**Kick-off: noodle-counter robot arm**

We are to build a six-axis collaborative robot arm with a gripper for noodle bowls. The buyer runs a chain of noodle counters, works the machines itself and pays for every repair. Staff are short at peak hours and get scalded carrying soup. We plan 500 arms a year. It is a middle-priced product: dependable, without luxury.

**Work**
- Payload 5 kg at the tool flange, gripper included; reach 900 mm from shoulder axis to flange.
- The bowl is porcelain, 194 mm across the rim, 184 mm across 9 mm lower down, and 70 mm high. Full, it weighs up to 1.5 kg. The arm carries it level, tips it at the pots and sets it on the counter.
- Pots stand all round the arm. Half a turn takes 2 s at most.
- Taught positions repeat within 0.5 mm.
- Duty is 12 hours a day.

**Surroundings**
- Steam, splashes and wiping down: IP54 for the arm. The tool end must be quick to make clean again.
- No cable may hang where sleeves or ladles catch it.
- Staff work beside it (ISO 10218-1). If power fails, a full bowl may dip 5 mm at most. A trapped person must be freed even without mains.

**Fits to**
- Counter plate: four M8 on a 148 mm square, two 5 mm pins at opposite corners of a 126 mm square. Foot and cable plug stay within 200 mm square.
- Tool face: ISO 9409-1-50-4-M6.
- The existing control cabinet: 48 V, 15 A, 24 A at peak, with emergency stop and rescue battery.

**Ownership**
- Two people lift it into place: 30 kg at most with gripper.
- A failed drive is changed on site with hand tools in two hours.

We have machining, assembly and paint in house. Our suppliers cover plastics, electronics, sheet metal, forging, castings, extrusion, rubber and surface treatment.

## Design

## What a full bowl asks of the joints

The shoulder is the hard case. With the arm level and the payload centred 70 mm beyond the flange, the payload gives 5 × 9.81 × 0.97 = 48 N m. I estimate the arm's own weight at a further 77 N m, so J2 must hold about 125 N m. J3 carries the same payload over only 561 mm.

At the wrist, the same payload gives 5 × 9.81 × 0.194 = 9.5 N m, and the wrist's own weight adds an estimated 1.5 N m. Gripper and fingers come to about 1.3 kg, so with a full bowl the tool weighs 2.8 kg, inside the 5 kg.

Half a turn in 2 s, with time to start and stop gently, suggests 180°/s at the large joints.

## Links that pass beside each other

The links are 409, 367 and 124 mm long, which makes 900 mm. Each joint is a T-shaped housing: the drive sits in the barrel, and the next piece of the arm joins at the branch. The upper arm therefore stands 64 + 13 + 72 = 149 mm beside the base axis, and the elbow turns ±160°. The other axes turn ±180°: that reaches every side, and ±360° would twist the harness twice as far. Two of them meet something sooner: J2 brings the elbow down on the counter with the upper arm about 13° below level, and at J5 a held bowl touches the forearm's root at about 152°, or a finger does at 146°.

The forearm sweeps 129 mm sideways, so that the last three axes meet in one point.

| Choice | Taken | Alternative | Why it loses |
|---|---|---|---|
| Forearm | swept tube | straight tube | The payload would lie √(194² + 129²) = 233 mm off the J4 axis; its torque there rises from 9.5 to 11.4 N m |
| Gear | strain wave | planetary | 3 arcmin of backlash is 0.8 mm at 900 mm; 0.5 mm is allowed |
| Drive sizes | two | the large one everywhere | Its bought parts weigh about 1 kg more; two at the wrist add 2 × 9.81 × 0.776 = 15 N m, and J2 has 8 to spare |
| Brake | friction disc | ten-stop pin | The rotor may run 36° before it catches: 0.36° at the joint, 5.7 mm at the flange |
| Link joint | radial screws under a band | outside bolt flange | With M5 heads it needs at least 114.4 + 2 × 8.5 = 131 mm, against 116, and leaves corners that hold dirt |
| Bowl grip | claws under the rim | squeezing the wall | Wet glaze at a friction of 0.1 needs 15 / 0.2 = 75 N a side before the arm moves |

## Two drive cartridges for six axes

| | J1 to J3 | J4 to J6 |
|---|---|---|
| Motor × ratio | 1.9 N m × 100 | 0.5 N m × 50 |
| Speed at 3,000 rpm | 180°/s | 360°/s |
| Rated / peak torque | 133 / 204 N m | 16 / 34 N m |
| Greatest holding load, estimated | 125 N m | 11 N m |
| Brake at the joint | 200 N m | 25 N m |
| Bearing's tilting moment, estimated peak / allowed | 204 / 300 N m | 177 / 220 N m |

At 70% efficiency the large motor gives 1.9 × 100 × 0.7 = 133 N m. The small joint is limited by its gear.

One crossed roller bearing carries each output. The large one dents at 24.3 kN × 37 mm = 899 N m, 4.4 times the peak. Each axis has an encoder on the motor and another on the output. One step of the 19-bit output encoder is 0.011 mm at 900 mm.

The output flange enters the neighbouring link's neck. Twenty radial screws clamp it and one dowel clocks it. In the large necks, countersinks offset by 0.1 mm draw the shoulder tight. A sprung plastic band hides the screws.

The upper arm narrows to 78 mm outside and 71 mm inside. Even J2's full peak torque gives only 204,000 / 14,600 = 14 MPa there, against about 60 in fatigue once A356 is heat-treated to T6.

## Carrying soup without squeezing

Two 3 mm claws reach round the bowl where it is 184 mm across, so the wider rim cannot pass. A keeper stands about 0.4 mm above the rim on each side and stops the bowl from tipping out. The bought gripper is self-locking, so it stays shut without power.

Each jaw opens 16 mm, which leaves 8 mm between rim and keeper. Half a full bowl puts only 7.4 N on each claw. The worst case for a finger is a jaw that presses with its full 140 N: the claw lies 42 mm below the middle of the 35 × 5 mm bar. Even if the two 6.7 mm countersinks went right through it, the bar would see only 5,880 / 90 = 65 MPa, or about 130 at the holes' edges; 6061-T6 yields at 276.

Kitchen foil covers the gripper and is thrown away when dirty. The fingers below it stay bare and are wiped.

## Cables through the middle

Two power wires and one bus cable form a 6.2 mm bundle. It runs through tubes of 16 and 12 mm bore that turn with the output and keep it off the fast shaft. The power plug is 11 mm across its corners, so finished harnesses pass every bore.

At each axis the harness is tied on one side and clipped on the other, with a slack loop between. The free length is about 350 mm in large joints, 270 mm in small ones and 230 mm at the flange.

## How each piece is made at 500 arms a year

Housings used two or three times per arm justify a metal die. Those used once are sand-cast.

| Pieces | Material | Process, and what it asks |
|---|---|---|
| Large and wrist housings | A356 | gravity die with sand core; machined seats |
| Base, elbow housing, upper arm, forearm | A356 | sand casting on a core, heat treatment to T6; ends milled |
| Gear cases, motor carriers, bearing and encoder plates, cable tubes | 6061-T6 | turned; carriers and plates have the bearing seat and the pilot beside it cut in one chucking, cable tubes have theirs ground |
| Output flanges | 7075-T6 | turned, hard anodised under the seal lip |
| Motor shafts | 42CrMo4 | turned, seats ground |
| Tool flange, gripper adapter | 6061-T6 | turned, drilled |
| Finger blocks, bars, posts, keepers; heat blocks | 6061-T6 | sawn from bar, drilled |
| Claws, base cover | 5052-H32 | laser-cut |
| Clamp rings | stainless 304 | laser-cut |
| Cable hood | stainless 304 | laser-cut, bent |
| Caps, light lid | PC-ABS | moulded; draft and even walls |
| Light ring | PC | moulded |
| Bands | PC | laser-cut, bent hot |
| Cable guides | TPE | moulded |
| Gaskets | foam | steel-rule die |
| Drive, light and tool boards | FR4 | etched and soldered |

Gears, motors, brakes, bearings, encoders, seals, connectors and gripper are bought. All six drive boards share one layout; only the shoulder's needs the status light's socket, so one spare with that socket serves every axis.

## Building it, and changing a drive at the counter

1. Build gear, motor, brake and encoders into a cartridge on the bench.
2. Slide it into its housing from the mouth, then add seal, output flange and board.
3. Join the links from the base up. Thread the harness and tighten its clips before each neck closes.
4. Tie the harness, close the caps, slide the hood over the supply plug and fit the gripper.

A board comes out under its cap. For a cartridge, one band and twenty screws open the neck. Afterwards a 3 mm key across the neck's slot and the housing's notch finds the axis's zero.

## Verdict against the brief

- **5 kg payload:** not shown. At rest J2 needs 125 of 133 N m; the 6% margin rests on an estimated arm weight and is the design's tightest point. The links must be weighed; if it goes, J2 needs a stronger motor, and above the gear's average of 140 N m a stronger gear too.
- **900 mm reach:** met, 900 mm.
- **Bowl held level, tipped and set down:** to be tested with soup.
- **Pots all round:** met, ±180° at the base is the whole circle. Between two pots on either side of the travel's end, the arm goes the long way round: nearly a full turn, 360 / 180 = 2.0 s plus starting and stopping. There are no hard stops; the controller limits travel.
- **Half a turn in 2 s:** met for the axis: speeding up for 1 s and slowing for 1 s takes 30 × 0.97² × 3.14 = 89 of 133 N m, even with all 30 kg at the payload's place. The long way round takes over 2 s and stays open: the buyer must show between which two neighbouring pots the arm need never pass, for the travel's end. A full bowl can't go that fast with the arm stretched: held level it hangs under the wrist, up to 776 mm out, and 3.14² × 0.776 = 7.7 m/s² tilts the soup by 38°. It must be drawn in and slowed, and its time worked out and tested.
- **0.5 mm repeatability:** to be tested.
- **12 hours a day:** missed. Half a turn from the middle twists the harness by 180 / 0.35 = 514° per metre in large joints, 667° in small ones and 783° at the flange. That is severe for any cable, and it comes from keeping the joints short. Before release, the slack loops must be lengthened until the twist is within what the cable's maker allows. His figure sets their length, and room for them has to be found in the joints. The model doesn't yet have the longer loops. Gear life and motor heat over such a day have also to be worked out.
- **IP54:** to be tested. O-rings, foam gaskets and lip seals close the arm; foil only shields the gripper.
- **Tool end quick to clean:** to be tested. The foil is quickly changed, but the bare fingers have joints and screw heads that must be wiped. If that is slow, each finger must become one smooth piece.
- **No catching cables:** met from base to flange. The gripper's short lead runs outside, under the foil. The supply cable leaves the foot 47 mm above the counter and would hang open for 146 − 89 = 57 mm, so a steel hood covers it until it reaches the counter. From there to the cabinet it needs a stick-on channel, cut to length on site, which isn't in the parts list yet.
- **ISO 10218-1:** to be tested. Collisions are sensed from motor current, and two channels monitor each drive. At full reach and speed the payload carries 0.5 × 5 × 3.05² = 23 J, where ISO/TS 15066 allows a few joules. The arm must slow down near staff; the sensor for that isn't in the model yet.
- **5 mm dip:** to be tested.
- **Freeing a person:** the cabinet opens one brake at a time, on battery if need be; to be tested. An open J2 brake drops the stretched arm, so the release must lower it in short steps.
- **Counter and tool face:** met. The bolts are on a 148 mm square, the pins on 126 mm, the tool's four M6 on a 50 mm circle. The foot is 174 mm square and the plug ends 89 mm from the axis. Only the supply cable and its hood reach further, the hood to 150 mm, which the buyer has yet to agree to.
- **48 V, 15 A:** possible only by sharing, which isn't shown yet. One large axis at rated torque and full speed takes 1.9 × 314 = 600 W of 720 W, before the motor's losses, so the axes cannot all work flat out together; the power of a real round has to be worked out.
- **30 kg:** met, about 25 kg by adding up the pieces; to be weighed.
- **Two-hour drive change:** to be tested. The motor is bonded in, so the whole cartridge is exchanged.
- **Middle price:** not costed.

design.py (build123d, millimetres) builds the pieces and their assembly, and ends with product, the parts list, where each made piece names the folder of its shop programs. Its other words: bodies: what moves as one, the first standing still; joins: how the copies of a body hold; joints: a tree, each at 0 in the pose drawn; after: joints that move first; loose: taken away before the rest moves; couples: gears, screws, belts and cables; cables: drawn only; order: each copy with the way it comes from, and how far; show: about six seconds of the product at work; stands: false if it is held, hung or bolted down; mounted: what a wall, door or bench holds; yearly: how many are made in a year; spec: the ratings, loads, sizes and flows of such a product; drives: what moves each axis; tools: tool points with their payload; unit: two parts of one bought reducer or screw; tolerances: datums, sizes and fits that matter, by piece. Part 1 of 3:

FILE: design.py
"""Six-axis collaborative arm, 5 kg and 900 mm, with a gripper that carries a noodle bowl."""

from collections import defaultdict
from functools import cache
from math import atan2, cos, degrees, hypot, pi, radians, sin, sqrt, tan
from random import Random

from build123d import *


class Sizes:
    """A list of named sizes."""

    def __init__(self, **sizes):
        self.__dict__.update(sizes)


# ---------------------------------------------------------------- Axes
SHOULDER_HEIGHT, UPPER_ARM, FOREARM, FLANGE_REACH = 155.5, 409, 367, 124
POSE = (-40, 20, 87, 0, 73, -3)
TRAVEL = (180, 180, 160, 180, 180, 180)  # half a turn either way reaches every side; more would only twist the harness

# ---------------------------------------------------------------- Fits and threads
SLIP, TIGHT, BOND, PLAY, GROUND_PLAY = 0.03, 0.02, 0.05, 0.1, 0.01  # on the diameter: a pilot, a dowel, a bonded seat, a free fit, a ground pilot
HUB_TIGHT, RING_TIGHT, RING_PLAY = 0.03, 0.012, 0.02  # a pressed hub or tube, a bearing's m5 journal, its bonded H7 seat in aluminium
LEAD = 0.4  # lead-in chamfers
PITCH = {2.2: -0.8, 2.5: 0.45, 3: 0.5, 4: 0.7, 5: 0.8, 6: 1, 8: 1, 10: 0.75, 20: 1.5}  # 2.2 cuts its own thread
CLEAR = {2.5: 2.9, 3: 3.4, 4: 4.5, 5: 5.5, 6: 6.6, 8: 9}
HEAD = {2.5: 4.5, 3: 5.5, 4: 7, 5: 8.5, 6: 10}
COUNTERBORE = {3: 6.5, 6: 11}  # DIN 974-1
KEY = {2.5: 2, 3: 2.5, 4: 3, 5: 4, 6: 5}
SUNK_HEAD, SUNK, HEAD_PLAY = 2.24, 0.3, 0.3  # ISO 10642 head in diameters; how far it lies under a face; a cap head's room in the output bearing's flange
DOWEL, DOWEL_AT, DOWEL_LONG, DOWEL_IN = 3, 3.5, {2: 4, 3: 8, 4: 10, 6: 12}, {2: 4, 3: 4.5, 4: 5, 6: 7}
DIAMOND = Sizes(land=0.3, flank=25, position=0.03)  # a diamond pin: its lands' width in diameters, its flanks' slope, and its hole's position zone
SLOT_WIDE, SLOT_DEEP, SLOT_LEAD, ZERO_NOTCH = 3.04, 5.5, 0.8, 1.5
NECK_PLAY, CLOSE_NECK_PLAY = 0.07, 0.04  # H7/f7, and H7/g6 on the small output flange's turned spigot
NECK_DRAW = 0.1  # a large neck's countersinks lie deeper in it than the threads, so that the cones draw the shoulder tight
NECK_SEAT = Sizes(deep=3.2, wide=8, long=7.8, corner=1.25)  # a flat pocket for each cap screw of a small neck, open to its end
SEAL_STEP, SEAL_RAMP, SEAL_LAND = 0.5, 30, 1  # a neck narrows behind its holes, so that the O-ring passes them without touching
GASKET, SQUEEZED, PAD = 3, 2, 2.5  # closed-cell foam, free and fitted; rubber washers and gap pads, free

# ---------------------------------------------------------------- Drive cartridges
# z runs along the axis from the housing's mouth to the rear.
JOINT_GAP, BAND_SHEET, BAND_SPLIT, BAND_PLAY, BAND_LAP, BAND_CURL = 0.5, 0.8, 0.3, 0.2, 4, 90  # a free band curls so many degrees further
COLLAR_END, TRACK_END, GAP_SEAL_SEAT, SEAT_HEADS = 2, 7, 6.7, 7.5
SHIM, CUP_PILOT, CLAMP_RING, CAM_HUB, GROMMET_WEB, GROMMET_LIP = 0.15, 1.5, 1.5, 1.8, 1.5, 2
RING_WIDE, RING_PROUD, RING_FLOOR, CASE_FLANGE = 13, 2, 0.2, 5  # the output bearing's rings are offset, so that each has a pilot
BEARING_WIDE, SEAL_WIDE, CARRIER_WALL, CARRIER_FLOOR, PILOT_RIM, PASTE_GAP = 7, 4, 3, 11, 3, 0.2
PLATE_SPIGOT, PLATE_THICK, PLATE_SCREW_AT, BRAKE_FLATS = 7.5, 9, 3, 4
ENCODER_D, ENCODER_HUB, ENCODER_THICK, ENCODER_GAP, ENCODER_PLATE, TUBE_BEARING_WIDE, TUBE_FLOAT = 44, 3.5, 5.3, 0.5, 5, 4, 0.4
V_COLLAR = Sizes(high=1.5, wide=2)  # on the cable tube, behind the V-ring
SET_SCREW = Sizes(d=2.5, long=3, z=2, angle=120)
READER = Sizes(inner=17, outer=29.5, thick=3.5, span=50, screw_r=26, screws=(-18, 18), angles=(232, 307))
ENCODER_SCREWS, BRAKE_SCREWS, PLATE_SCREWS, SEAT_DOWEL = (30, 150, 270), (0, 120, 240), (90, 210, 330), 270
POSTS, POST_R, BOARD_POST, CAP_POST, SHOULDER_POST = (-15, 195, 60), 27, 12, 18, 10
HEAT_BLOCK = Sizes(wide=8, long=20, high=BOARD_POST - SQUEEZED, r=27, angle=232, screw_seat=5.5)
MOTOR_LEAD, BRAKE_LEAD = 170, 15
STATOR_KEY = Sizes(d=2, under=3, way=(2.05, 1.2))  # a dowel near the stack's rear end, and its keyway
LEAD_NOTCH = Sizes(d=6, throat=5, grommet=6)
LEAD_SLOTS, LEAD_SLOT = (BRAKE_LEAD, MOTOR_LEAD, READER.angles[0]), 8
BUNDLE = 6.2  # the harness's three cables together
CLIP = Sizes(d=6, wide=10, thick=1.2, foot=2.6, reach=11, end=4, angle=105)
CLIP_HIGH = CLIP.d / 2 + CLIP.thick
SADDLE = Sizes(bore=12.5, d=16, root=3, key=2)
TIE = Sizes(z=4.5, wide=2.5, thick=1, head=(5, 3.6, 4.7), y=(SADDLE.bore - BUNDLE) / 2)
BOARD_D, BOARD_THICK, BOARD_BORE, BOARD_HOLE = 70, 1.6, 15, 3.2
PLUG_HIGH, SMALL_PLUG_HIGH, POWER_PITCH, POWER_HOLE, MOTOR_PITCH, MOTOR_HOLE = 16, 7.3, 5, 2.7, 3.5, 1.8


def gland(bore, start, cord, wide, deep):
    """An O-ring's groove in a piston that fits a bore."""
    return Sizes(bore=bore, start=start, cord=cord, wide=wide, root=bore - 2 * deep, seat=Pos(0, 0, start + wide / 2))


def cartridge(**sizes):
    """The sizes of one drive, with the stations along its axis."""
    j = Sizes(**sizes)
    j.neck_d, j.neck = 2 * (j.r - BAND_SHEET), j.band - JOINT_GAP
    j.reach, j.seal_bore = j.neck + 1, j.spigot - 2 * SEAL_STEP
    j.neck_gland = gland(j.seal_bore, SEAL_LAND - j.reach, *j.neck_seal)
    j.pilot = j.reach - SEAL_LAND - j.neck_gland.wide - 1.3
    j.grommet_z = j.front - GROMMET_LIP - GROMMET_WEB
    j.flange_end, j.clip_r = -JOINT_GAP - j.reach, j.dish / 2 + CLIP.end
    j.loop_r, j.loop_z = j.clip_r - CLIP.reach, j.flange_end - CLIP_HIGH
    j.cup_z = j.front + RING_WIDE
    j.roller_z = (j.front + RING_PROUD + j.cup_z) / 2
    j.shim_z = j.cup_z - CUP_PILOT
    j.boss_z = j.shim_z + SHIM + j.boss_thick
    j.seat_z = j.cup_z + CASE_FLANGE
    j.spline_z = j.cup_z + j.cup_long
    j.carrier_z = j.spline_z + j.spline_wide
    j.carrier_d = j.stator + 2 * CARRIER_WALL
    j.tie_seat = j.carrier_z + CARRIER_FLOOR - j.screw - 0.5
    j.seat_d = j.case_d + 1
    j.bearing_z = j.carrier_z + 1 + SEAL_WIDE
    j.stack_z = j.carrier_z + CARRIER_FLOOR + 1 + j.coil
    j.rear_bearing_z = j.stack_z + j.stack + 3
    j.plate_z = j.stack_z + j.stack + j.coil + 1
    j.brake_z = j.plate_z + PLATE_THICK
    j.encoder_z = j.brake_z + j.post
    j.square_z, j.shaft_end = j.brake_z - 0.5, j.encoder_z - READER.thick - ENCODER_GAP + ENCODER_HUB
    j.ring_z = j.encoder_z + ENCODER_PLATE + READER.thick + ENCODER_GAP - ENCODER_HUB
    j.board_z = j.encoder_z + ENCODER_PLATE + BOARD_POST
    j.tube_end = j.board_z - 4
    j.board_top = j.board_z + BOARD_THICK
    j.post_r, j.lead_r = j.stator / 2 - 3, j.stator / 2 - 3.5
    j.shaft_bore = j.tube_d + 1
    j.v_long, j.v_collar = 1.5 * j.v_ring, j.tube_d + 2 * V_COLLAR.high
    return j


# Tilting moments on the output bearings in N m, with 5 kg at full reach: at rest, in an emergency stop and at peak torque.
# J1: 115, 180 and 204 against 300 allowed. J4: 38, 93 and 177 against 220. That is a third of the denting moment, C0 times the roller circle's radius.
LARGE = cartridge(
    name="Large", r=58, band=13, spigot=102, mouth_bore=110, track=100, front=2, count=8, screw=4, neck_screws=20, flange_play=NECK_PLAY, out_screw=5, out_pcd=58, dish=76, web=6,
    ring_d=90, ring_flange=3.5, rollers=74, case_d=91, case_bore=83, ledge=10, flange_d=108, flange_pcd=100, seat_long=10,
    teeth_d=63.5, cup_long=22, spline_d=85, spline_wide=10, spline_pcd=75, tie_head=7.9, boss_d=40, boss_thick=5, boss_pcd=30, boss_pins=2,
    tube_d=22, tube_seat=20, tube_journal=20, ring_seat=19, tube_bore=16, tube_bearing=27, v_ring=4, nose_d=28, tail_d=26, flat=0.8,
    stator=85, stack=18, coil=5.5, rim=2.2, air_gap_d=63, rotor_bore=51, journal=30, bearing_d=42, seal_d=37, wave=(41.6, 35, 0.5, 2), wire=1.9, lead_bore=4.2,
    brake_d=70, brake_long=16.5, brake_seat=10, post=25, encoder_plate_d=88, ratio=100, rated=133, peak=204, speed=180,
    neck_seal=(1.5, 2, 1.2), grommet=Sizes(hole=20, bore=15, d=25), lengths=Sizes(tie=25, cup=12, output=12, seat=16, brake=16, encoder=35))
SMALL = cartridge(
    name="Small", r=47, band=10, spigot=82, mouth_bore=88, track=80, front=1, count=6, screw=3, neck_screws=20, flange_play=CLOSE_NECK_PLAY, out_screw=4, out_pcd=48, dish=58, web=5,
    ring_d=74, ring_flange=6.5, rollers=64, case_d=72, case_bore=66, ledge=8, flange_d=86, flange_pcd=80, seat_long=8,
    teeth_d=43.2, cup_long=21.5, spline_d=60, spline_wide=6.5, spline_pcd=54, tie_head=5.95, boss_d=27, boss_thick=4, boss_pcd=21, boss_pins=0,
    tube_d=15, tube_seat=14, tube_journal=15, ring_seat=14, tube_bore=12, tube_bearing=21, v_ring=3, nose_d=19, tail_d=18, flat=0.5,
    stator=60, stack=10, coil=4.5, rim=1.8, air_gap_d=43, rotor_bore=33, journal=20, bearing_d=32, seal_d=26, wave=(31.6, 26.4, 0.4, 1.6), wire=1.5, lead_bore=3.4,
    brake_d=46, brake_long=11.5, brake_seat=6.5, post=20, encoder_plate_d=63, ratio=50, rated=16, peak=34, speed=360,
    neck_seal=(1, 1.3, 0.8), grommet=Sizes(hole=16, bore=12, d=20), lengths=Sizes(tie=20, cup=10, output=12, seat=16, brake=12, encoder=30))

# ---------------------------------------------------------------- Housings and caps
# The barrel lies along z with its mouth below, the branch along +y; the cap's seam slants up toward the branch.
SEAM_SLANT = 20
WALL, CAP_WALL, DECK_FILLET, DRAFT = 4, 2.5, 1.5, 2
CAP_RIM = (1.2, 0.8, 0.35)  # how much thicker a cap's wall is at its first rows
LIP = Sizes(inset=2.6, thick=1.3, deep=1.2, play=0.25, taper=0.1)  # a cap's lip stands in a rebate of the housing
# Rows: height over the seam, radius, how far the back falls away
LARGE_CAP = ((SQUEEZED, 58.7, 0), (18, 55.5, 0.5), (35, 51, 1.8), (49, 45, 4), (56, 39, 7), (59, 32, 12))
SMALL_CAP = ((SQUEEZED, 50.8, 0), (12, 49.4, 0.2), (24, 47.2, 0.5), (36, 43.8, 1), (48, 38.5, 2.3), (56, 33, 4.8), (59, 27, 9))
SHOULDER_CAP = ((SQUEEZED, 58.7, 0), (21, 55, 1), (42, 49, 4))
LARGE_HOUSING = Sizes(drive=LARGE, joins=LARGE, mouth=72, belly=2.5, seam=42, seam_r=59, branch=64, cap=LARGE_CAP)
WRIST_HOUSING = Sizes(drive=SMALL, joins=SMALL, mouth=64, belly=3, seam=32, seam_r=51, branch=55, cap=SMALL_CAP)
ELBOW_HOUSING = Sizes(**{**vars(WRIST_HOUSING), "joins": LARGE, "branch": LARGE_HOUSING.branch})
WELL_D, WELL_FLOOR, WELL_WALL = 6.2, 2.5, 1.5
LIGHT = Sizes(high=6, rim=(47.3, 44.2), lid_r=46, lid_high=9, screw_r=38, board=(44, 32), socket=135, screw_seat=10.5, boss=6.5, hole=2.5)
LID_WALL, LID_GATE = 1.6, Sizes(d=1.2, x=15)  # the lid is gated on a pin under its crown, beside the harness's loop
LIGHT_BOARD_TOP, LID_RIM = LIGHT.boss + BOARD_THICK, LIGHT.high + SQUEEZED

# ---------------------------------------------------------------- Arms
ARM_WALL, SPIGOT_WALL = 4, 8
UPPER_OFFSET = LARGE_HOUSING.branch + LARGE.band + LARGE_HOUSING.mouth
WRIST_OFFSET = WRIST_HOUSING.branch + SMALL.band + WRIST_HOUSING.mouth
UPPER_LONG = UPPER_ARM - 2 * (LARGE_HOUSING.branch + LARGE.neck)
UPPER_ROWS = ((0, LARGE.r), (25, 48.5), (60, 42), (UPPER_LONG / 2, 39))  # from either end, radius
UPPER_CORE = ((0, LARGE.spigot / 2 - SPIGOT_WALL), (25, 41.5), (60, 37.3), (UPPER_LONG / 2, 35.5))  # the wall thins toward the waist
FOREARM_ROOT = ELBOW_HOUSING.mouth + SMALL.band
FOREARM_TIP = FOREARM - WRIST_HOUSING.branch - SMALL.neck
# Rows: along the roll axis, sideways, radius, lean
FOREARM_ROWS = ((FOREARM_ROOT, 0, SMALL.r, 0), (104, 3, 42, 10), (142, 18, 36, 26), (190, 48, 33, 35), (238, 86, 33, 35), (274, 115, 38, 18), (FOREARM_TIP, WRIST_OFFSET, SMALL.r, 0))

# ---------------------------------------------------------------- Base
BASE_TOP = SHOULDER_HEIGHT - LARGE_HOUSING.mouth - JOINT_GAP
BASE = Sizes(column_r=59, bolts=148, lug_r=13, waist=76, lug_high=17, foot_high=23, fillet=9, bolt_seat=11, bolt_well=14.5, pins=63, inlet_z=47, inlet_x=56, inlet_d=29)
COVER = Sizes(recess=130, deep=5, d=128, thick=2, pcd=119, gland=111, room=103)
HOOD = Sizes(seat=75, flat=72, room=16, sheet=1.5, ear=31, ear_high=17, screw=(26.5, 10), lift=1, top=66, slope=24, end=150)  # over the supply plug and its cable

# ---------------------------------------------------------------- Tool; z runs from the wrist centre along the last axis
ISO_FLANGE = Sizes(register=63, pcd=50, recess=31.5, deep=6, dowel=6)  # ISO 9409-1-50-4-M6
TOOL = Sizes(body=68, room=56, floor=16, collar=82, collar_end=94, loop_room=76, board_d=48, post=10, post_r=12, posts=(90, 225, 315), socket=-16)
OUTLET = Sizes(r=32, angle=45, z=102, face=14, thread=6, collar=3, elbow=14.5, tail=20, gripper_z=165)  # the tool socket and its angled plug
ADAPTER = Sizes(d=80, thick=13, spigot=4, bore=16, screws=(65, 24))
GRIPPER = Sizes(z=FLANGE_REACH + ADAPTER.thick, flange=6, wide=48, body_end=215, end=230, slide=(219, 225), jaw=(3, 23), stroke=(-2, 16), pinion=10)
FINGER = Sizes(wide=35, z=246, bar=5, block=10, block_end=65, reach=114, post=10, claw_z=284, claw_wide=74, claw_thick=3, screws=16, clamp_at=54, eyes=21)
KEEPER = Sizes(bar=15, z=274.3, lead=2)  # half a millimetre over the bowl's rim
BOWL = Sizes(z=275, r=97, held_r=92, high=70, foot_r=38, wall=4, lift=17)
FOIL_ROWS = ((90, 49, 51), (104, 47, 50), (118, 46, 49), (134, 47, 50), (150, 48, 53), (168, 49, 55), (186, 50, 56), (204, 50, 57), (222, 49, 57), (238, 40, 54))
FOIL_THICK, FOIL_FOLDS, FOIL_BULGE = 0.3, 18, 55

UP = (Align.CENTER, Align.CENTER, Align.MIN)
DOWN = (Align.CENTER, Align.CENTER, Align.MAX)
FLIP = Rot(180, 0, 0)


# ================================================================ Sketches, patterns and holes
def polar(r, angle, z=0):
    return Vector(r * cos(radians(angle)), r * sin(radians(angle)), z)


# Sockets on the drive board: place and turn
SOCKETS = {"tube": (Vector(-3.5, -18.5), 0), "tube bus": (Vector(5.7, -18.5), 90), "branch": (Vector(-3.5, 13), 0), "branch bus": (Vector(6, 14), 90),
           "motor": (polar(19, MOTOR_LEAD), 90), "brake": (polar(27, BRAKE_LEAD), 90),
           "motor encoder": (polar(27, READER.angles[0]), -38), "output encoder": (polar(27, READER.angles[1]), 37), "light": (polar(29, 148), 58)}


def half_section(points):
    """The half section of a round piece through (diameter, z) corners."""
    with BuildSketch(Plane.XZ) as section:
        with BuildLine():
            Polyline([(d / 2, z) for d, z in points], close=True)
        make_face()
    return section.sketch


def stepped(z, *steps, inside=False, lead=LEAD):
    """Corners of a shaft or bore that starts at z and runs through (diameter, up to z) steps, with a lead-in on every edge."""
    way, corners = -1 if inside else 1, []
    for k, (d, end) in enumerate(steps):
        before, after = (lead if not 0 <= n < len(steps) else min(lead, way * (d - steps[n][0]) / 4) for n in (k - 1, k + 1))
        corners += [(d - 2 * way * before, z), (d, z + before)] if before > 0 else [(d, z)]
        corners += [(d, end - after), (d - 2 * way * after, end)] if after > 0 else [(d, end)]
        z = end
    return corners


def turned(profile):
    outside, bore = profile
    return half_section(outside + bore[::-1])


def spread(count, start=0.5):
    return [360 * (k + start) / count for k in range(count)]


def on_face(r, angles, z, below=False):
    """Places on a bolt circle; their z points out of the face."""
    return [Pos(polar(r, a, z)) * (FLIP if below else Pos()) for a in angles]


def on_rim(r, angles, z):
    return [Rot(0, 0, a) * Pos(r, 0, z) * Rot(0, 90, 90) for a in angles]


def drilled(places, d, depth, **more):
    """A set of holes. thread: (size, depth); counterbore: (diameter, depth); sink: the countersink's diameter; reamed: its depth; tip: the drill's point, in diameters."""
    return Sizes(**{"places": places, "d": d, "depth": depth, "thread": None, "counterbore": None, "sink": 0, "reamed": 0, "tip": 0.3, **more})


def tapped(places, size, depth):
    return drilled(places, size - PITCH[size], depth + 3 * PITCH[size], thread=(size, depth))


def countersunk(places, size, depth, sunk=SUNK):
    return drilled(places, CLEAR[size], depth, sink=SUNK_HEAD * size + 2 * sunk)


def reamed(places, d, depth, tight=0):
    return drilled(places, d - (0.2 if d > DOWEL else 0.1), depth + 1, reamed=depth, finished=d - tight)


def dowelled(places, d):
    return reamed(places, d, DOWEL_IN[d], TIGHT)


def cut_holes(sets, at=Pos()):
    """Sinks the holes into the part that is being built."""
    for h in sets:
        if h.sink:
            mouth = [(h.sink, 1), (h.sink, 0), (h.d, (h.d - h.sink) / 2)]
        elif step := h.thread or h.counterbore or (h.reamed and (h.finished, h.reamed)):
            mouth = [(step[0], 1), (step[0], -step[1]), (h.d, -step[1])]
        else:
            mouth = [(h.d, 1)]
        section = half_section([(0, 1), *mouth, (h.d, -h.depth), (0, -h.depth - h.tip * h.d)])
        with Locations(*[at * place for place in h.places]):
            add(Solid.revolve(section.face(), 360, Axis.Z), mode=Mode.SUBTRACT)


# ================================================================ Neck and spigot, which join two links under a band
# z = 0 is the neck's end face; the neck and the spigot in it lie below.
# With the shoulder pressed home, the screws close the fit's play (H7/f7 or H7/g6) and clamp the neck on the spigot; the dowel only clocks it.
# Dry friction holds a large neck against the gear's peak torque, also at the loosest fit.
# A small neck's twenty cap screws press with 66 kN, of which 44 reach the spigot: at a friction of 0.15 that is 270 and 285 N m, against 34 and 177.
# On the forearm's milled spigot, with more play to close, it is 170 and 180 N m, against 55 and 80.
def neck_holes(j):
    r, middle, angles = j.neck_d / 2, -j.neck / 2, spread(j.neck_screws)
    if j is LARGE:
        screws = countersunk(on_rim(r, angles, middle - NECK_DRAW), j.screw, 8)
    else:
        screws = drilled(on_rim(r - NECK_SEAT.deep, angles, middle), CLEAR[j.screw], 4)
    return [screws, tapped(on_rim(r, [0], middle), 2.5, 7.5)]


def spigot_holes(j, depth):
    return [tapped(on_rim(j.spigot / 2, spread(j.neck_screws), -j.neck / 2), j.screw, depth), dowelled(on_rim(j.spigot / 2, [180], -DOWEL_AT), DOWEL)]


def neck_bore(j):
    ramp = SEAL_STEP / tan(radians(SEAL_RAMP))
    return [(j.spigot + 2 * LEAD, 0), (j.spigot, -LEAD), (j.spigot, -j.pilot), (j.seal_bore, -j.pilot - ramp), (j.seal_bore, -j.reach - 1)]


def spigot_steps(j, z=0, play=NECK_PLAY):
    """The nose that carries the O-ring, and the pilot, which ends at z."""
    return (j.seal_bore - PLAY, z - j.pilot), (j.spigot - play, z)


def cut_neck(j, at):
    """Bores the neck, slots it for the dowel and drills it."""
    bore = half_section([(0, 0), *neck_bore(j), (0, -j.reach - 1)])
    flank = [(SLOT_WIDE / 2 + SLOT_LEAD + 1, 1), (SLOT_WIDE / 2, -SLOT_LEAD), (SLOT_WIDE / 2, -SLOT_DEEP)]
    slot = Face(Wire.make_polygon([(-j.r - 1, side * y, z) for side in (1, -1) for y, z in flank[::side]]))
    with Locations(at):
        add(Solid.revolve(bore.face(), 360, Axis.Z), mode=Mode.SUBTRACT)
        add(Solid.extrude(slot, (10, 0, 0)), mode=Mode.SUBTRACT)
    if j is SMALL:
        with BuildSketch() as pockets, PolarLocations(j.neck_d / 2, j.neck_screws, 180 / j.neck_screws):
            RectangleRounded(2 * NECK_SEAT.deep, NECK_SEAT.wide, NECK_SEAT.corner)
        extrude(at * pockets.sketch, amount=-NECK_SEAT.long, mode=Mode.SUBTRACT)
    cut_holes(neck_holes(j), at)


def cut_gland(g, at=Pos()):
    section = half_section([(g.root, g.start), (g.bore, g.start), (g.bore, g.start + g.wide), (g.root, g.start + g.wide)])
    with Locations(at):
        add(Solid.revolve(section.face(), 360, Axis.Z), mode=Mode.SUBTRACT)


def make_o_ring(g):
    with BuildPart() as seal:
        Torus((g.bore - g.cord) / 2, g.cord / 2)
    return seal.part


def make_band(j):
    """Its ends pass each other at half width; both hook round the screw and lie under its head."""
    with BuildPart() as band:
        with Locations((0, 0, -j.neck / 2)):
            Cylinder(j.r, j.neck - BAND_PLAY)
            Hole(j.neck_d / 2)
        with Locations((j.r, 0, -j.neck / 2)):
            Box(4, 2 * BAND_LAP + BAND_SPLIT, BAND_SPLIT, mode=Mode.SUBTRACT)
            with Locations((0, BAND_LAP, j.neck / 2), (0, -BAND_LAP, -j.neck / 2)):
                Box(4, BAND_SPLIT, j.neck, mode=Mode.SUBTRACT)
        cut_holes([drilled(on_rim(j.r, [0], -j.neck / 2), CLEAR[2.5], 2)])
    return band.part


# ================================================================ Housings
def seam_plane(h):
    slant = radians(SEAM_SLANT)
    return Plane((0, -h.seam_r * (1 - cos(slant)), h.seam), (1, 0, 0), (0, -sin(slant), cos(slant)))


def branch_end(h):
    return Plane((0, h.branch + h.joins.neck, 0), (1, 0, 0), (0, 1, 0)).location


def barrel(h, wall=0):
    """Circles that swell from the mouth and lean over to the seam."""
    rings = []
    for k in range(7):
        s = k / 6
        lean, r = radians(SEAM_SLANT) * s * s, h.drive.r + (h.seam_r - h.drive.r) * s + 4 * h.belly * s * (1 - s)
        plane = Plane((0, -r * (1 - cos(lean)), s * (h.mouth + h.seam) - h.mouth), (0, -cos(lean), -sin(lean)), (0, -sin(lean), cos(lean)))
        rings.append(Wire.make_circle(r - wall, plane))
    return Solid.make_loft(rings)


def branch(h, body, rim, y, low, under_seam):
    """The branch: it leaves a circle at y and runs out tangent into the barrel, down to low and up to the seam."""
    count, rails = 32, []
    for k in range(count):
        out = Vector(sin(2 * pi * k / count), 0, -cos(2 * pi * k / count))
        ray = polar(1, 90 - 82 * out.X)
        high = h.seam + h.seam_r * sin(radians(SEAM_SLANT)) * ray.Y - under_seam
        z = out.Z * (high - low) / 2 + out.Z**2 * (high + low) / 2
        foot, normal = max(body.find_intersection_points(Axis((0, 0, z), ray)), key=lambda hit: hit[0].dot(ray))
        start, end = out * rim + Vector(0, y, 0), foot - normal * 0.1
        chord = end - start
        rails.append((start, start + (chord - out * chord.dot(out) * 0.8) * 0.45, end - (chord - normal * chord.dot(normal)) * 0.45, end))

    def ring(points):
        return Wire([Edge.make_spline(points, periodic=True, parameters=list(range(count + 1)))])

    rings = [ring([a * (1 - t) ** 3 + b * 3 * t * (1 - t) ** 2 + c * 3 * t * t * (1 - t) + d * t**3 for a, b, c, d in rails]) for t in (0, 0.2, 0.4, 0.6, 0.8, 1)]
    root = ring([Vector(0.3 * rail[0].X, -10, 0.3 * rail[0].Z) for rail in rails])
    return Solid(Shell([Face(rings[0]), *Shell.make_loft(rings).faces(), *Shell.make_loft([rings[-1], root], True).faces(), Face(root)]))


@cache
def housing_skin(h):
    body = barrel(h)
    return body + branch(h, body, h.joins.r, h.branch, 3 - h.mouth, 1)


@cache
def housing_room(h):
    """The cored room behind the cartridge's seat"""
    j, body = h.drive, barrel(h, WALL)
    floor = j.seat_z + j.seat_long - h.mouth
    side = branch(h, body, h.joins.spigot / 2 + 0.5, h.branch - 0.5, floor + 8, WALL + 2)
    with BuildPart() as room:
        add(body)
        revolve(half_section([(0, floor), (2 * j.r - 10, floor), (2 * j.r + 30, floor + 20), (2 * j.r + 30, 2 * h.seam), (0, 2 * h.seam)]), Axis.Z, mode=Mode.INTERSECT)
        add(side)
        with BuildSketch(Plane.XZ.offset(1.5 - h.branch)):  # the sill between barrel and branch
            Circle(h.joins.spigot / 2 - 0.3)
            Rectangle(1.44 * j.r, -floor - 0.5, align=(Align.CENTER, Align.MAX), mode=Mode.INTERSECT)
        extrude(amount=h.branch / 2)
    return room.part


def seat_holes(j):
    return [tapped(seat_screws(j, j.seat_z), j.screw, j.seat_long + 1.5), dowelled(on_face(j.flange_pcd / 2, [SEAT_DOWEL], j.seat_z, True), DOWEL)]


def lip_plane(h, high):
    """Where a cap's lip lies at a height over the seam; it runs along the joint's axis."""
    return Pos(0, 0, (high - SQUEEZED) / cos(radians(SEAM_SLANT))) * cap_plane(h, *h.cap[0]).location


def rebate(h):
    """The middle of the rebate's mouth, and its radius."""
    return lip_plane(h, -LIP.deep / 2) * Pos(0, 0, LIP.deep / 2), h.seam_r - LIP.inset + LIP.play


def make_housing(h):
    j, mouth = h.drive, -h.mouth
    bores = stepped(mouth, (j.mouth_bore, mouth + GAP_SEAL_SEAT), (j.mouth_bore - 1, mouth + j.seat_z), (j.seat_d, mouth + j.seat_z + j.seat_long + 1), inside=True)
    with BuildPart() as housing:
        add(housing_skin(h))
        with Locations(branch_end(h)):
            Cylinder(h.joins.neck_d / 2, h.joins.neck, align=DOWN)
        add(housing_room(h), mode=Mode.SUBTRACT)
        revolve(half_section([(0, mouth), *bores, (0, bores[-1][1])]), Axis.Z, mode=Mode.SUBTRACT)
        cut_neck(h.joins, branch_end(h))
        cut_holes(seat_holes(j), Pos(0, 0, mouth))
        seam, r = rebate(h)
        with Locations(seam):
            Cylinder(r, 2 * LIP.deep, mode=Mode.SUBTRACT)
            with Locations((0, 0, -LIP.deep)):  # the edge between the rebate's floor and the cored room is broken
                Cone(h.seam_r - WALL - LEAD, h.seam_r - WALL + 3 * LEAD, 4 * LEAD, mode=Mode.SUBTRACT)
        with Locations((0, j.r - 2, mouth)):  # a 3 mm key across this notch and the neck's dowel slot sets the axis for mastering
            Box(SLOT_WIDE, 8, 2 * ZERO_NOTCH, mode=Mode.SUBTRACT)
    return housing.part


# ================================================================ Caps and status light
def cap_plane(h, high, r, fall):
    """Where a row of a cap lies: its back stands upright but for the draft."""
    return Plane(seam_plane(h).location * Pos(0, high * tan(radians(SEAM_SLANT + DRAFT)) - h.seam_r + r + fall, high))


def cap_loft(h, rows, wall=0, roof=0):
    """roof: how far the upper rows drop to leave the crown's wall."""
    drops = [0] * (len(rows) - 3) + [0.3 * roof, 0.75 * roof, roof]
    walls = [wall and wall + more for more in CAP_RIM] + [wall] * (len(rows) - len(CAP_RIM))
    return Solid.make_loft([Wire.make_circle(row[1] - thick + 0.6 * drop**2 / CAP_WALL, cap_plane(h, *row).offset(-drop)) for row, drop, thick in zip(rows, drops, walls)])


def cap_lip(h):
    """It locates the cap, sets the gasket's squeeze and leads a push into the casting"""
    root, tip, r = Plane(lip_plane(h, SQUEEZED)), Plane(lip_plane(h, -LIP.deep)), h.seam_r - LIP.inset
    outside, inside = (Solid.make_loft([Wire.make_circle(radius, root), Wire.make_circle(radius + taper, tip)]) for radius, taper in ((r, -LIP.taper), (r - LIP.thick, LIP.taper)))
    return outside - inside


def cap_bodies(h, rows, post, angles):
    """A cap's outside with its screw wells, and its inside with their bosses."""
    feet, deep = on_face(POST_R, angles, h.drive.board_top + post + SQUEEZED - h.mouth), 40
    taper = deep * tan(radians(1))
    with BuildPart() as outside:
        add(cap_loft(h, rows))
        with Locations(*feet):
            with Locations((0, 0, WELL_FLOOR)):
                Cone(WELL_D / 2, WELL_D / 2 + taper, deep, align=UP, mode=Mode.SUBTRACT)
            Cylinder(CLEAR[3] / 2, WELL_FLOOR, align=UP, mode=Mode.SUBTRACT)
    with BuildPart() as room:
        if rows is SHOULDER_CAP:  # it ends in a flat deck
            add(cap_loft(h, (*rows[:-1], (rows[-1][0] - CAP_WALL, rows[-1][1] + 0.8, rows[-1][2] - 0.4)), CAP_WALL))
            fillet(room.faces().sort_by(Axis.Z)[-1].edges(), DECK_FILLET)
        else:
            add(cap_loft(h, rows, CAP_WALL, CAP_WALL))
        with Locations(*feet):
            Cone(WELL_D / 2 + WELL_WALL, WELL_D / 2 + WELL_WALL + taper, deep, align=UP, mode=Mode.SUBTRACT)
    return outside.part, room.part


def cap_shell(h, outside, room):
    with BuildPart() as cap:
        add(outside)
        add(room, mode=Mode.SUBTRACT)
        add(cap_lip(h))
    return cap.part


def make_cap(h):
    return cap_shell(h, *cap_bodies(h, h.cap, CAP_POST, POSTS))


def make_cap_washer():
    """Between a cap's boss and its post: it takes up the stack of lengths, and keeps knocks off the drive"""
    with BuildPart() as washer:
        Cylinder(3.5, PAD, align=UP)
        Hole(1.6)
    return washer.part


def deck_window():
    """The opening in the shoulder cap's deck, for the plugs and cable loops"""
    with BuildPart() as window:
        with BuildSketch(Plane.XY.offset(LARGE_HOUSING.seam + 20)):
            Polygon((12, -42), (25, -35), (30, -24), (19, -14), (19, 23), (8, 30), (-16, 30), (-31, 22.5), (-38.5, 10), (-38.5, 0), (-19, -3.5), (-19, -14), (-30, -24), (-25, -35), (-12, -42), align=None)
            fillet(vertices(), 3)
        extrude(amount=45, taper=0.7)
    return window.part


def shoulder_cap_bodies():
    outside, room = cap_bodies(LARGE_HOUSING, SHOULDER_CAP, SHOULDER_POST, POSTS[:2])
    return outside, room + (deck_window() & outside)


def make_shoulder_cap():
    return cap_shell(LARGE_HOUSING, *shoulder_cap_bodies())


def foam_ring(outer, inner):
    with BuildPart() as gasket:
        Cylinder(outer, GASKET, align=UP)
        Hole(inner)
    return gasket.part


def make_cap_gasket(h):
    return foam_ring(h.seam_r - 0.1, h.seam_r - LIP.inset)


def make_lid_gasket():
    return foam_ring(*LIGHT.rim)


def make_light_ring():
    d, outer, inner = (2 * r for r in (SHOULDER_CAP[-1][1], *LIGHT.rim))
    with BuildPart() as lens:
        revolve(half_section([(d, 0), (d - 1, 0.5 * LIGHT.high), (outer, LIGHT.high), (inner + 0.6, LIGHT.high), (inner + 0.2, 0)]), Axis.Z)
        with BuildSketch(), Locations(*[Rot(0, 0, angle) * Pos(LIGHT.screw_r, 0) for angle in POSTS]):
            Rectangle(7.5, 1.8, align=(Align.MIN, Align.CENTER))
        extrude(amount=LIGHT.high - 1, taper=1)
        with Locations(*on_face(LIGHT.screw_r, POSTS, 0)):  # ribbed bosses for the board and the lid
            Cone(2.7, 2.55, LIGHT.boss, align=UP)
            Hole(0.85)
    return lens.part


def lid_bodies():
    """The lid's outside with its screw wells, and its inside with their bosses and the gate pin."""
    domes = []
    for wall in (0, LID_WALL):
        r, top = LIGHT.lid_r - wall, LID_RIM + LIGHT.lid_high - wall
        with BuildPart() as dome:
            with BuildSketch(Plane.XZ):
                with BuildLine():
                    Polyline((0, top), (0, LID_RIM), (r, LID_RIM))
                    crown = RadiusArc((0, top), (r - 6, top - 3.5), 230)
                    TangentArc(crown @ 1, (r, LID_RIM), tangent=crown % 1)
                make_face()
            revolve(axis=Axis.Z)
        domes.append(dome.part)
    with BuildPart() as outside:
        add(domes[0])
        with Locations(*on_face(LIGHT.screw_r, POSTS, LIGHT_BOARD_TOP)):
            Cylinder(LIGHT.hole / 2, LIGHT.lid_high, align=UP, mode=Mode.SUBTRACT)
        with Locations(*on_face(LIGHT.screw_r, POSTS, LIGHT.screw_seat)):
            Cone(2.3, 2.5, LIGHT.lid_high, align=UP, mode=Mode.SUBTRACT)
    with BuildPart() as room:
        add(domes[1])
        with Locations(*on_face(LIGHT.screw_r, POSTS, LIGHT_BOARD_TOP)):
            Cone(3.4, 3.7, LIGHT.lid_high, align=UP, mode=Mode.SUBTRACT)
        with Locations((LID_GATE.x, 0, LID_RIM)):
            Cone(LID_GATE.d / 2, LID_GATE.d / 2 + 0.15, LIGHT.lid_high, align=UP, mode=Mode.SUBTRACT)
    return outside.part, room.part


def make_light_lid():
    outside, room = lid_bodies()
    with BuildPart() as lid:
        add(outside)
        add(room, mode=Mode.SUBTRACT)
    return lid.part


def make_light_board():
    with BuildPart() as board:
        Cylinder(LIGHT.board[0], BOARD_THICK, align=UP)
        Hole(LIGHT.board[1])
        with Locations(*on_face(LIGHT.screw_r, [-a for a in POSTS], 0)):
            Hole(LIGHT.hole / 2)
    return board.part


# ================================================================ Arms and base
UPPER_ENDS = (Pos(), Pos(0, 0, UPPER_LONG) * Rot(0, 180, 0))
FOREARM_NECK = Pos(0, 0, FOREARM_ROOT - SMALL.neck) * Rot(0, 180, 0)
FOREARM_SPIGOT = Pos(0, WRIST_OFFSET, FOREARM_TIP) * FLIP
TOOL_NECK = Pos(0, 0, WRIST_HOUSING.mouth + JOINT_GAP) * FLIP


def upper_arm_body(room=False):
    """The waisted tube, or the core in it."""
    rows = UPPER_CORE if room else UPPER_ROWS
    outline = [(r, z) for z, r in rows] + [(r, UPPER_LONG - z) for z, r in rows[-2::-1]]
    with BuildPart() as body:
        with BuildSketch(Plane.XZ):
            with BuildLine():
                Spline(outline)
                Polyline(outline[-1], (0, UPPER_LONG), (0, 0), outline[0])
            make_face()
        revolve(axis=Axis.Z)
    return body.part


def add_spigot(j, at):
    bore = j.spigot - 2 * SPIGOT_WALL
    section = half_section([(bore, 0), (bore, -j.reach), *stepped(-j.reach, *spigot_steps(j))[:-2], (j.spigot - NECK_PLAY, 0)])
    with Locations(at):
        add(Solid.revolve(section.face(), 360, Axis.Z))
    cut_gland(j.neck_gland, at)
    cut_holes(spigot_holes(j, SPIGOT_WALL + 2), at)


def make_upper_arm():
    with BuildPart() as arm:
        add(upper_arm_body())
        add(upper_arm_body(room=True), mode=Mode.SUBTRACT)
        for end in UPPER_ENDS:
            add_spigot(LARGE, end)
    return arm.part


def forearm_body(room=False):
    """The swept tube, or the core in it."""
    radii = [row[2] for row in FOREARM_ROWS]
    if room:
        radii = [SMALL.seal_bore / 2 - 1.5, *[r - ARM_WALL for r in radii[1:-1]], SMALL.spigot / 2 - SPIGOT_WALL]
    planes = [Plane((0, y, z), (0, -cos(radians(lean)), sin(radians(lean))), (0, sin(radians(lean)), cos(radians(lean)))) for z, y, _, lean in FOREARM_ROWS]
    return Solid.make_loft([Wire.make_circle(r, plane) for r, plane in zip(radii, planes)])


def make_forearm():
    with BuildPart() as arm:
        add(forearm_body())
        with Locations(FOREARM_NECK):
            Cylinder(SMALL.neck_d / 2, SMALL.neck, align=DOWN)
        add(forearm_body(room=True), mode=Mode.SUBTRACT)
        cut_neck(SMALL, FOREARM_NECK)
        add_spigot(SMALL, FOREARM_SPIGOT)
    return arm.part


BASE_NECK = Pos(0, 0, BASE_TOP) * Rot(0, 0, -90)
BASE_INLET = on_rim(BASE.inlet_x, [0], BASE.inlet_z)[0]
FOOT_ROOT, FOOT_REACH = BASE.column_r + 1, BASE.bolts / sqrt(2) + BASE.lug_r + 2


def hood_screws(x):
    return [Pos(0, side * HOOD.screw[0], 0) * on_rim(x, [0], HOOD.screw[1])[0] for side in (-1, 1)]


def base_holes():
    bolts = [Pos(0, 0, BASE.foot_high) * place for place in GridLocations(BASE.bolts, BASE.bolts, 2, 2).local_locations]
    return {"bolts": drilled(bolts, CLEAR[8], BASE.foot_high + 1, counterbore=(BASE.bolt_well, BASE.foot_high - BASE.bolt_seat)),  # four M8 into the counter
            "pins": reamed([Pos(s * BASE.pins, s * BASE.pins, 0) * FLIP for s in (-1, 1)], 5, BASE.foot_high),
            "cover": tapped(on_face(COVER.pcd / 2, spread(4), COVER.deep, True), 3, 7),
            "inlet": tapped([BASE_INLET], 20, 11),
            "hood": tapped(hood_screws(HOOD.seat), 3, 7)}


def foot_top(r):
    """The height of the foot, which slopes from the column to the lugs' tips."""
    return BASE.foot_high + (BASE.lug_high - BASE.foot_high) * (r - FOOT_ROOT) / (FOOT_REACH - FOOT_ROOT)


def base_body():
    """The foot with its four lugs, and the column that rises from it."""
    half, shoulder = BASE.bolts / 2, BASE_TOP - LARGE.neck
    blend = 2 * degrees(atan2(half + BASE.lug_r - BASE.waist, half))  # where a lug runs tangent into the hollow sides
    with BuildPart() as body:
        with BuildSketch():
            with BuildLine():
                for turn in range(0, 360, 90):
                    lug = [(Vector(half, half) + polar(BASE.lug_r, a)).rotate(Axis.Z, turn) for a in (-blend, 45, 90 + blend)]
                    ThreePointArc(lug)
                    ThreePointArc(lug[2], polar(BASE.waist, turn + 90), lug[0].rotate(Axis.Z, 90))
            make_face()
        extrude(amount=shoulder, taper=DRAFT)
        with BuildSketch(Plane.XZ) as side:
            Polygon((0, 0), (FOOT_REACH, 0), (FOOT_REACH, BASE.lug_high), (FOOT_ROOT, BASE.foot_high), (BASE.column_r, shoulder), (0, shoulder), align=None)
            fillet(side.vertices().sort_by_distance((FOOT_ROOT, BASE.foot_high))[0], BASE.fillet)
        revolve(axis=Axis.Z, mode=Mode.INTERSECT)
        fillet([e for e in body.edges() if e.bounding_box().min.Z > 10 and hypot((e @ 0).X, (e @ 0).Y) > BASE.waist - 2 and hypot((e @ 1).X, (e @ 1).Y) > BASE.waist - 2], 3)
    return body.part


def base_room():
    """The cored room, with a flat behind the inlet"""
    wide, narrow, shoulder = 2 * BASE.column_r - 9, LARGE.spigot - 4, BASE_TOP - LARGE.neck
    with BuildPart() as room:
        revolve(half_section([(0, 0), (COVER.room, 0), (COVER.room, 16), (wide, 22), (wide, shoulder - 7), (narrow, shoulder + 1), (narrow, BASE_TOP), (0, BASE_TOP)]), Axis.Z)
        with Locations((BASE.inlet_x - 6, 0, 0)):
            Box(10, wide, BASE_TOP, align=(Align.MIN, Align.CENTER, Align.MIN), mode=Mode.SUBTRACT)
    return room.part


def make_base():
    with BuildPart() as base:
        add(base_body())
        with Locations(BASE_NECK):
            Cylinder(LARGE.neck_d / 2, LARGE.neck, align=DOWN)
        add(base_room(), mode=Mode.SUBTRACT)
        Cylinder(COVER.recess / 2, COVER.deep, align=UP, mode=Mode.SUBTRACT)
        Cylinder(COVER.gland / 2, COVER.deep + SQUEEZED, align=UP, mode=Mode.SUBTRACT)
        chamfer(base.faces().sort_by(Axis.Z)[0].edges(), LEAD)  # the cut edges of the sole and the bolts' wells are broken
        with BuildSketch(), Locations((HOOD.seat + 10, 0)):  # a milled flat on the foot's side, for the cable hood
            RectangleRounded(20, HOOD.flat, 4)
        extrude(amount=BASE.foot_high + 1, mode=Mode.SUBTRACT)
        with Locations(BASE_INLET):
            Cylinder(BASE.inlet_d / 2, 8, align=UP, mode=Mode.SUBTRACT)
        cut_neck(LARGE, BASE_NECK)
        cut_holes(base_holes().values())
        wells = [face for face in base.faces().filter_by(GeomType.CYLINDER) if face.radius == BASE.bolt_well / 2]
        chamfer([edge for well in wells for edge in well.edges() if edge.bounding_box().min.Z > BASE.bolt_seat + 1], LEAD)
    return base.part


def make_base_cover():
    with BuildPart() as cover:
        Cylinder(COVER.d / 2, COVER.thick, align=UP)
        with Locations(*on_face(COVER.pcd / 2, spread(4), 0)):
            Hole(CLEAR[3] / 2)
    return cover.part


def make_base_gasket():
    return foam_ring(COVER.gland / 2 - 0.3, COVER.room / 2)


def make_cable_hood():
    """One bent sheet: a roof that falls toward the counter, two walls, and an ear on each for its screw."""
    h, t, slope = HOOD, HOOD.sheet, radians(HOOD.slope)
    corners = [(h.seat, h.room), (h.seat + 10, h.room), (h.seat + 10, h.room + t), (h.seat + t, h.room + t), (h.seat + t, h.ear), (h.seat, h.ear)]
    with BuildPart() as hood:
        with BuildSketch(Plane((h.seat, 0, h.top), (0, 1, 0), (cos(slope), 0, -sin(slope)))):
            with Locations((0, t)):
                RectangleRounded(2 * (h.room + t), 2 * h.top, 2 * t, align=(Align.CENTER, Align.MAX))
            RectangleRounded(2 * h.room, 3 * h.top, t, align=(Align.CENTER, Align.MAX), mode=Mode.SUBTRACT)
        extrude(amount=2 * h.top)
        with Locations((h.seat + 3 * t, 0, h.lift)):
            Box(h.end - h.seat - 3 * t, 2 * h.ear, h.top, align=(Align.MIN, Align.CENTER, Align.MIN), mode=Mode.INTERSECT)
        with BuildSketch(Plane.XY.offset(h.lift)) as ears:
            for side in (1, -1):
                Polygon(*[(x, side * y) for x, y in corners[::side]], align=None)
                for inset in (0, t):  # both sides of the bend
                    fillet(ears.vertices().sort_by_distance((h.seat + inset, side * (h.room + inset)))[0], 2 * t - inset)
        extrude(amount=h.ear_high - h.lift)
        cut_holes([drilled(hood_screws(h.seat + t), CLEAR[3], t + 0.5)])
    return hood.part


# ================================================================ Made pieces of the cartridges
def output_flange_profile(j):
    """Spigot, collar, and the gap seal's track with its taper."""
    outside = stepped(j.flange_end, *spigot_steps(j, -JOINT_GAP, j.flange_play), (j.mouth_bore - 0.6, COLLAR_END), (j.track, TRACK_END), lead=0.3)
    return ([*outside[:-2], (j.track, TRACK_END - 1.5), (j.track - 1.2, TRACK_END)],
            stepped(j.flange_end, (j.dish, j.front - j.web), (j.grommet.d + 2, j.grommet_z), (j.grommet.hole, j.grommet_z + GROMMET_WEB), (j.grommet.d + 2, j.front),
                    (j.rollers - 1, j.front + 1.5), (j.track - 4.5, TRACK_END), inside=True, lead=0.3))


def output_dowels(j, z):
    """The pilot centres the flange; two diamond pins, not opposite, let it fit one way only. They hold 170 or 70 N m, and the screws' friction 350 or 130 more."""
    return on_face(j.out_pcd / 2, (0, 180 - 360 / j.count), z, True)


def spline_dowels(j, z):
    """The gear case's bore centres the circular spline; two diamond pins take its torque: 220 or 80 N m, without the tie screws' friction."""
    return on_face(j.spline_pcd / 2, spread(2 * j.count)[::j.count], z)


def boss_dowels(j, z):
    """Two diamond pins between a large flexspline's screws hold 130 N m. With the screws' 86 on bare steel that passes the peak torque, even without the friction shim."""
    return on_face(j.boss_pcd / 2, [angle + 180 / j.count for angle in spread(j.boss_pins, 0)], z)


def output_flange_holes(j):
    return [drilled(on_face(j.out_pcd / 2, spread(j.count), j.front - j.web, True), CLEAR[j.out_screw], j.web + 0.5), reamed(output_dowels(j, j.front - j.web), j.screw, j.web + 0.5),
            tapped(on_face(j.clip_r, [0], j.flange_end, True), 3, 7)]


def make_output_flange(j):
    with BuildPart() as flange:
        revolve(turned(output_flange_profile(j)), Axis.Z)
        cut_gland(j.neck_gland, Pos(0, 0, -JOINT_GAP))
        cut_holes(output_flange_holes(j))
        cut_holes(spigot_holes(j, SPIGOT_WALL + 0.5), Pos(0, 0, -JOINT_GAP))
    return flange.part


def gear_case_profile(j):
    """Its rim takes the motor's heat from the carrier, across a gap of conducting paste."""
    end = j.carrier_z - PILOT_RIM - PASTE_GAP
    room = {j.case_bore: j.spline_z - j.ledge, round(j.teeth_d + 2.7): j.spline_z}
    return (stepped(j.cup_z, (j.flange_d, j.seat_z), (j.seat_d - PLAY, j.seat_z + 6), (j.case_d, end)),
            stepped(j.cup_z, (j.ring_d, j.cup_z + RING_PROUD + RING_FLOOR), *room.items(), (j.spline_d, end), inside=True))


def seat_screws(j, z):
    """They clamp the output bearing's flange and the gear case's on the housing's seat, and keep it shut up to 1300 or 400 N m."""
    return on_face(j.flange_pcd / 2, spread(j.count, 0.25), z, True)


def ring_screws(j, z):
    """Two screws keep the output bearing on the gear case while the cartridge is out of its housing."""
    return on_face(j.flange_pcd / 2, spread(j.count, 0.75)[::j.count // 2], z, True)


def tie_screws(j, z, below=False):
    """From the motor carrier's floor through the circular spline into the gear case."""
    return on_face(j.spline_pcd / 2, spread(j.count, 0), z, below)


def gear_case_holes(j):
    return [tapped(tie_screws(j, j.spline_z), j.screw, j.ledge + 2), dowelled(spline_dowels(j, j.spline_z), j.screw),
            drilled(seat_screws(j, j.cup_z), CLEAR[j.screw], CASE_FLANGE + 0.5), tapped(ring_screws(j, j.cup_z), 3, CASE_FLANGE + 1.5),
            reamed(on_face(j.flange_pcd / 2, [SEAT_DOWEL], j.cup_z, True), DOWEL, CASE_FLANGE + 0.5)]


def make_gear_case(j):
    with BuildPart() as case:
        revolve(turned(gear_case_profile(j)), Axis.Z)
        cut_holes(gear_case_holes(j))
    return case.part


def motor_carrier_profile(j):
    start, end = j.carrier_z - PILOT_RIM, j.plate_z + PLATE_SPIGOT
    outside = {j.case_d: j.carrier_z + CARRIER_FLOOR, j.carrier_d: end}
    return (stepped(start, *outside.items()),
            stepped(start, (j.spline_d, j.carrier_z), (j.journal + 2, j.carrier_z + 1), (j.seal_d, j.bearing_z), (j.bearing_d + RING_PLAY, j.carrier_z + CARRIER_FLOOR),
                    (j.stator - 2, j.stack_z), (j.stator, end), inside=True, lead=0.3))


def motor_carrier_holes(j):
    """The tie screws' counterbores stay inside the carrier's bore, and leave a head more room than its shank has."""
    r, z, through = j.carrier_d / 2, j.plate_z + PLATE_SCREW_AT, CARRIER_WALL + 1
    return {"ties": drilled(tie_screws(j, j.carrier_z, True), CLEAR[j.screw], j.tie_seat - j.carrier_z + 0.5),
            "heads": drilled(tie_screws(j, j.stack_z), j.tie_head, j.stack_z - j.tie_seat, tip=0),
            "plate": countersunk(on_rim(r, PLATE_SCREWS, z), 3, through, sunk=0.1),
            "clip": drilled(on_rim(r, [CLIP.angle], z), CLEAR[3], through),
            "key": dowelled(on_rim(r, [MOTOR_LEAD], j.stack_z + j.stack - STATOR_KEY.under), STATOR_KEY.d)}

def make_motor_carrier(j):
    with BuildPart() as carrier:
        revolve(turned(motor_carrier_profile(j)), Axis.Z)
        cut_holes(motor_carrier_holes(j).values())
    return carrier.part


def motor_shaft_profile(j):
    rotor, shoulder = j.stack_z - 2, j.journal + 3
    return (stepped(j.spline_z, (j.nose_d + HUB_TIGHT, j.carrier_z - 0.3), (j.journal + RING_TIGHT, j.bearing_z + BEARING_WIDE), (shoulder, rotor - 1.5),
                    (j.rotor_bore + 3, rotor), (j.rotor_bore - BOND, rotor + 13), (shoulder, j.rear_bearing_z), (j.journal + RING_TIGHT, j.square_z),
                    (j.nose_d - SLIP, j.shaft_end - ENCODER_THICK), (j.tail_d - GROUND_PLAY, j.shaft_end), lead=0.3),
            stepped(j.spline_z, (j.shaft_bore, j.shaft_end), inside=True, lead=0.2))


def make_motor_shaft(j):
    with BuildPart() as shaft:
        revolve(turned(motor_shaft_profile(j)), Axis.Z)
        for count, start, end in ((1, j.spline_z, j.carrier_z - 0.3), (BRAKE_FLATS, j.square_z, j.shaft_end)):  # the cam's flat, and the square on which the brake disc slides
            with Locations((0, 0, start)), PolarLocations(j.nose_d / 2 - j.flat, count):
                Box(5, j.nose_d, end - start, align=(Align.MIN, Align.CENTER, Align.MIN), mode=Mode.SUBTRACT)
    return shaft.part


def bearing_plate_profile(j):
    """Its rim centres the encoder plate."""
    start, end = j.rear_bearing_z + 0.5, j.brake_z + PILOT_RIM
    return (stepped(start, (j.bearing_d + 6, j.plate_z), (j.stator - SLIP, j.plate_z + PLATE_SPIGOT), (j.carrier_d, end)),
            stepped(start, (j.bearing_d + RING_PLAY, j.rear_bearing_z + BEARING_WIDE + j.wave[3]), (j.journal + 4, j.brake_z), (j.encoder_plate_d, end), inside=True))


def bearing_plate_holes(j):
    return [tapped(on_face(j.post_r, ENCODER_SCREWS, j.brake_z) + on_face(j.brake_d / 2 - 3.5, BRAKE_SCREWS, j.brake_z), 3, PLATE_THICK + 4),
            drilled(on_face(j.lead_r, [MOTOR_LEAD], j.brake_z), LEAD_NOTCH.d, PLATE_THICK + 0.5),
            tapped(on_rim(j.stator / 2, (*PLATE_SCREWS, CLIP.angle), j.plate_z + PLATE_SCREW_AT), 3, 6.5)]


def make_bearing_plate(j):
    with BuildPart() as plate:
        revolve(turned(bearing_plate_profile(j)), Axis.Z)
        cut_holes(bearing_plate_holes(j))
        with Locations(Rot(0, 0, MOTOR_LEAD) * Pos(j.lead_r, 0, j.plate_z)):  # the notch is open to the rim, so that the motor's lead is laid in with its plug on
            Box(10, LEAD_NOTCH.throat, PLATE_THICK + PILOT_RIM, align=(Align.MIN, Align.CENTER, Align.MIN), mode=Mode.SUBTRACT)
    return plate.part


def encoder_plate_profile(j):
    """Its skirt is a spigot in the bearing plate's rim. Skirt, bearing seat and the lower reader's face are turned in one chucking, so the air gaps need no shims."""
    top = j.encoder_z + ENCODER_PLATE
    return (stepped(j.brake_z, (j.encoder_plate_d - SLIP, top), lead=0.3),
            stepped(j.brake_z, (j.stator, j.encoder_z), (j.tube_bearing + RING_PLAY, j.encoder_z + TUBE_BEARING_WIDE), (j.tube_bearing - 2, top), inside=True, lead=0.2))


def encoder_plate_holes(j):
    top, through = j.encoder_z + ENCODER_PLATE, ENCODER_PLATE + 1.5
    return [drilled(on_face(j.post_r, ENCODER_SCREWS, top), CLEAR[3], through, counterbore=(COUNTERBORE[3], 2)),
            tapped(on_face(POST_R, POSTS, top) + on_face(HEAT_BLOCK.r, [HEAT_BLOCK.angle], top), 3, through + 0.5),
            tapped(on_face(READER.screw_r, [a + b for a in READER.angles for b in READER.screws], top), 2.5, through)]


def make_encoder_plate(j):
    with BuildPart() as plate:
        revolve(turned(encoder_plate_profile(j)), Axis.Z)
        cut_holes(encoder_plate_holes(j))
        with Locations(*[Rot(0, 0, angle) * Pos(j.stator / 2, 0, j.brake_z) for angle in LEAD_SLOTS]):  # open slots, which go down over the leads
            Box(6, LEAD_SLOT, j.post, align=UP, mode=Mode.SUBTRACT)
    return plate.part


def cable_tube_profile(j):
    """Pressed into the output bearing and into the tube bearing; its seats are ground in one holding. Its collar keeps the V-ring against the cam.
    It grows with the aluminium round it: 10 K between them is 0.03, within the tube bearing's end play."""
    start, journal = j.front + 0.5, j.tube_journal + RING_TIGHT
    body, back = max(j.tube_d, journal), j.spline_z - CAM_HUB - j.v_long
    middle = {body: j.encoder_z - TUBE_FLOAT, journal: j.ring_z}
    return (stepped(start, (j.tube_seat + HUB_TIGHT, j.boss_z + CLAMP_RING), (body, back - V_COLLAR.wide), (j.v_collar, back),
                    *middle.items(), (j.ring_seat - GROUND_PLAY, j.tube_end), lead=0.3),
            stepped(start, (j.tube_bore, j.tube_end), inside=True, lead=0.3))


def make_cable_tube(j):
    with BuildPart() as tube:
        revolve(turned(cable_tube_profile(j)), Axis.Z)
    return tube.part


def boss_ring(j, thick, pins=()):
    with BuildPart() as ring:
        Cylinder(j.boss_d / 2 - PLAY, thick, align=UP)
        Hole(j.tube_seat / 2 + PLAY)
        with Locations(*on_face(j.boss_pcd / 2, spread(j.count, 0), 0), *pins):
            Hole(CLEAR[j.screw] / 2)
    return ring.part


def make_clamp_ring(j):
    return boss_ring(j, CLAMP_RING)


def cable_guide_profile():
    """A soft sleeve in the drive board, with a barb under it and a bead that keeps the cable tie on."""
    return ([(BOARD_BORE - 0.5, -3.2), (BOARD_BORE + 1, -2.1), (BOARD_BORE + 0.5, -BOARD_THICK), (BOARD_BORE + 0.5, 0), (17.5, 0), (17.4, 1.4),
             (SADDLE.d + 0.2, 2), (SADDLE.d, TIE.z + TIE.wide), (SADDLE.d + 0.7, 8), (SADDLE.d + 0.3, 9)],
            [(SADDLE.bore - 0.3, -3.2), (SADDLE.bore + 0.1, 8), (14, 9)])


def saddle_wedge():
    """The right angle that the cable tie makes from the saddle's flanks round the harness."""
    with BuildSketch() as wedge, Locations((0, TIE.y - BUNDLE / sqrt(2))):
        Rectangle(SADDLE.d, SADDLE.d, rotation=45, align=Align.MIN)
    return wedge.sketch


def make_cable_guide():
    """Plugs pass its bore; then the harness is tied to its saddle. A key in the board takes the twist."""
    with BuildPart() as kept:
        extrude(Pos(0, 0, SADDLE.root) * saddle_wedge(), amount=SADDLE.d, taper=1)
        with Locations((0, 0, SADDLE.root)):
            Cylinder(SADDLE.d, SADDLE.d, align=DOWN)
    with BuildPart() as guide:
        revolve(turned(cable_guide_profile()), Axis.Z)
        add(kept.part, mode=Mode.INTERSECT)
        with Locations((0, BOARD_BORE / 2)):
            Cylinder(SADDLE.key / 2, BOARD_THICK + 0.5, align=DOWN)
    return guide.part


def heat_block_holes():
    return [drilled([Pos(0, 0, HEAT_BLOCK.high)], CLEAR[3], HEAT_BLOCK.high + 0.5, counterbore=(HEAD[3] + 0.5, HEAT_BLOCK.high - HEAT_BLOCK.screw_seat))]


def make_heat_block():
    """It leads the bridge's 3 W from the board's ground plane into the encoder plate."""
    with BuildPart() as block:
        Box(HEAT_BLOCK.long, HEAT_BLOCK.wide, HEAT_BLOCK.high, align=UP)
        cut_holes(heat_block_holes())
    return block.part
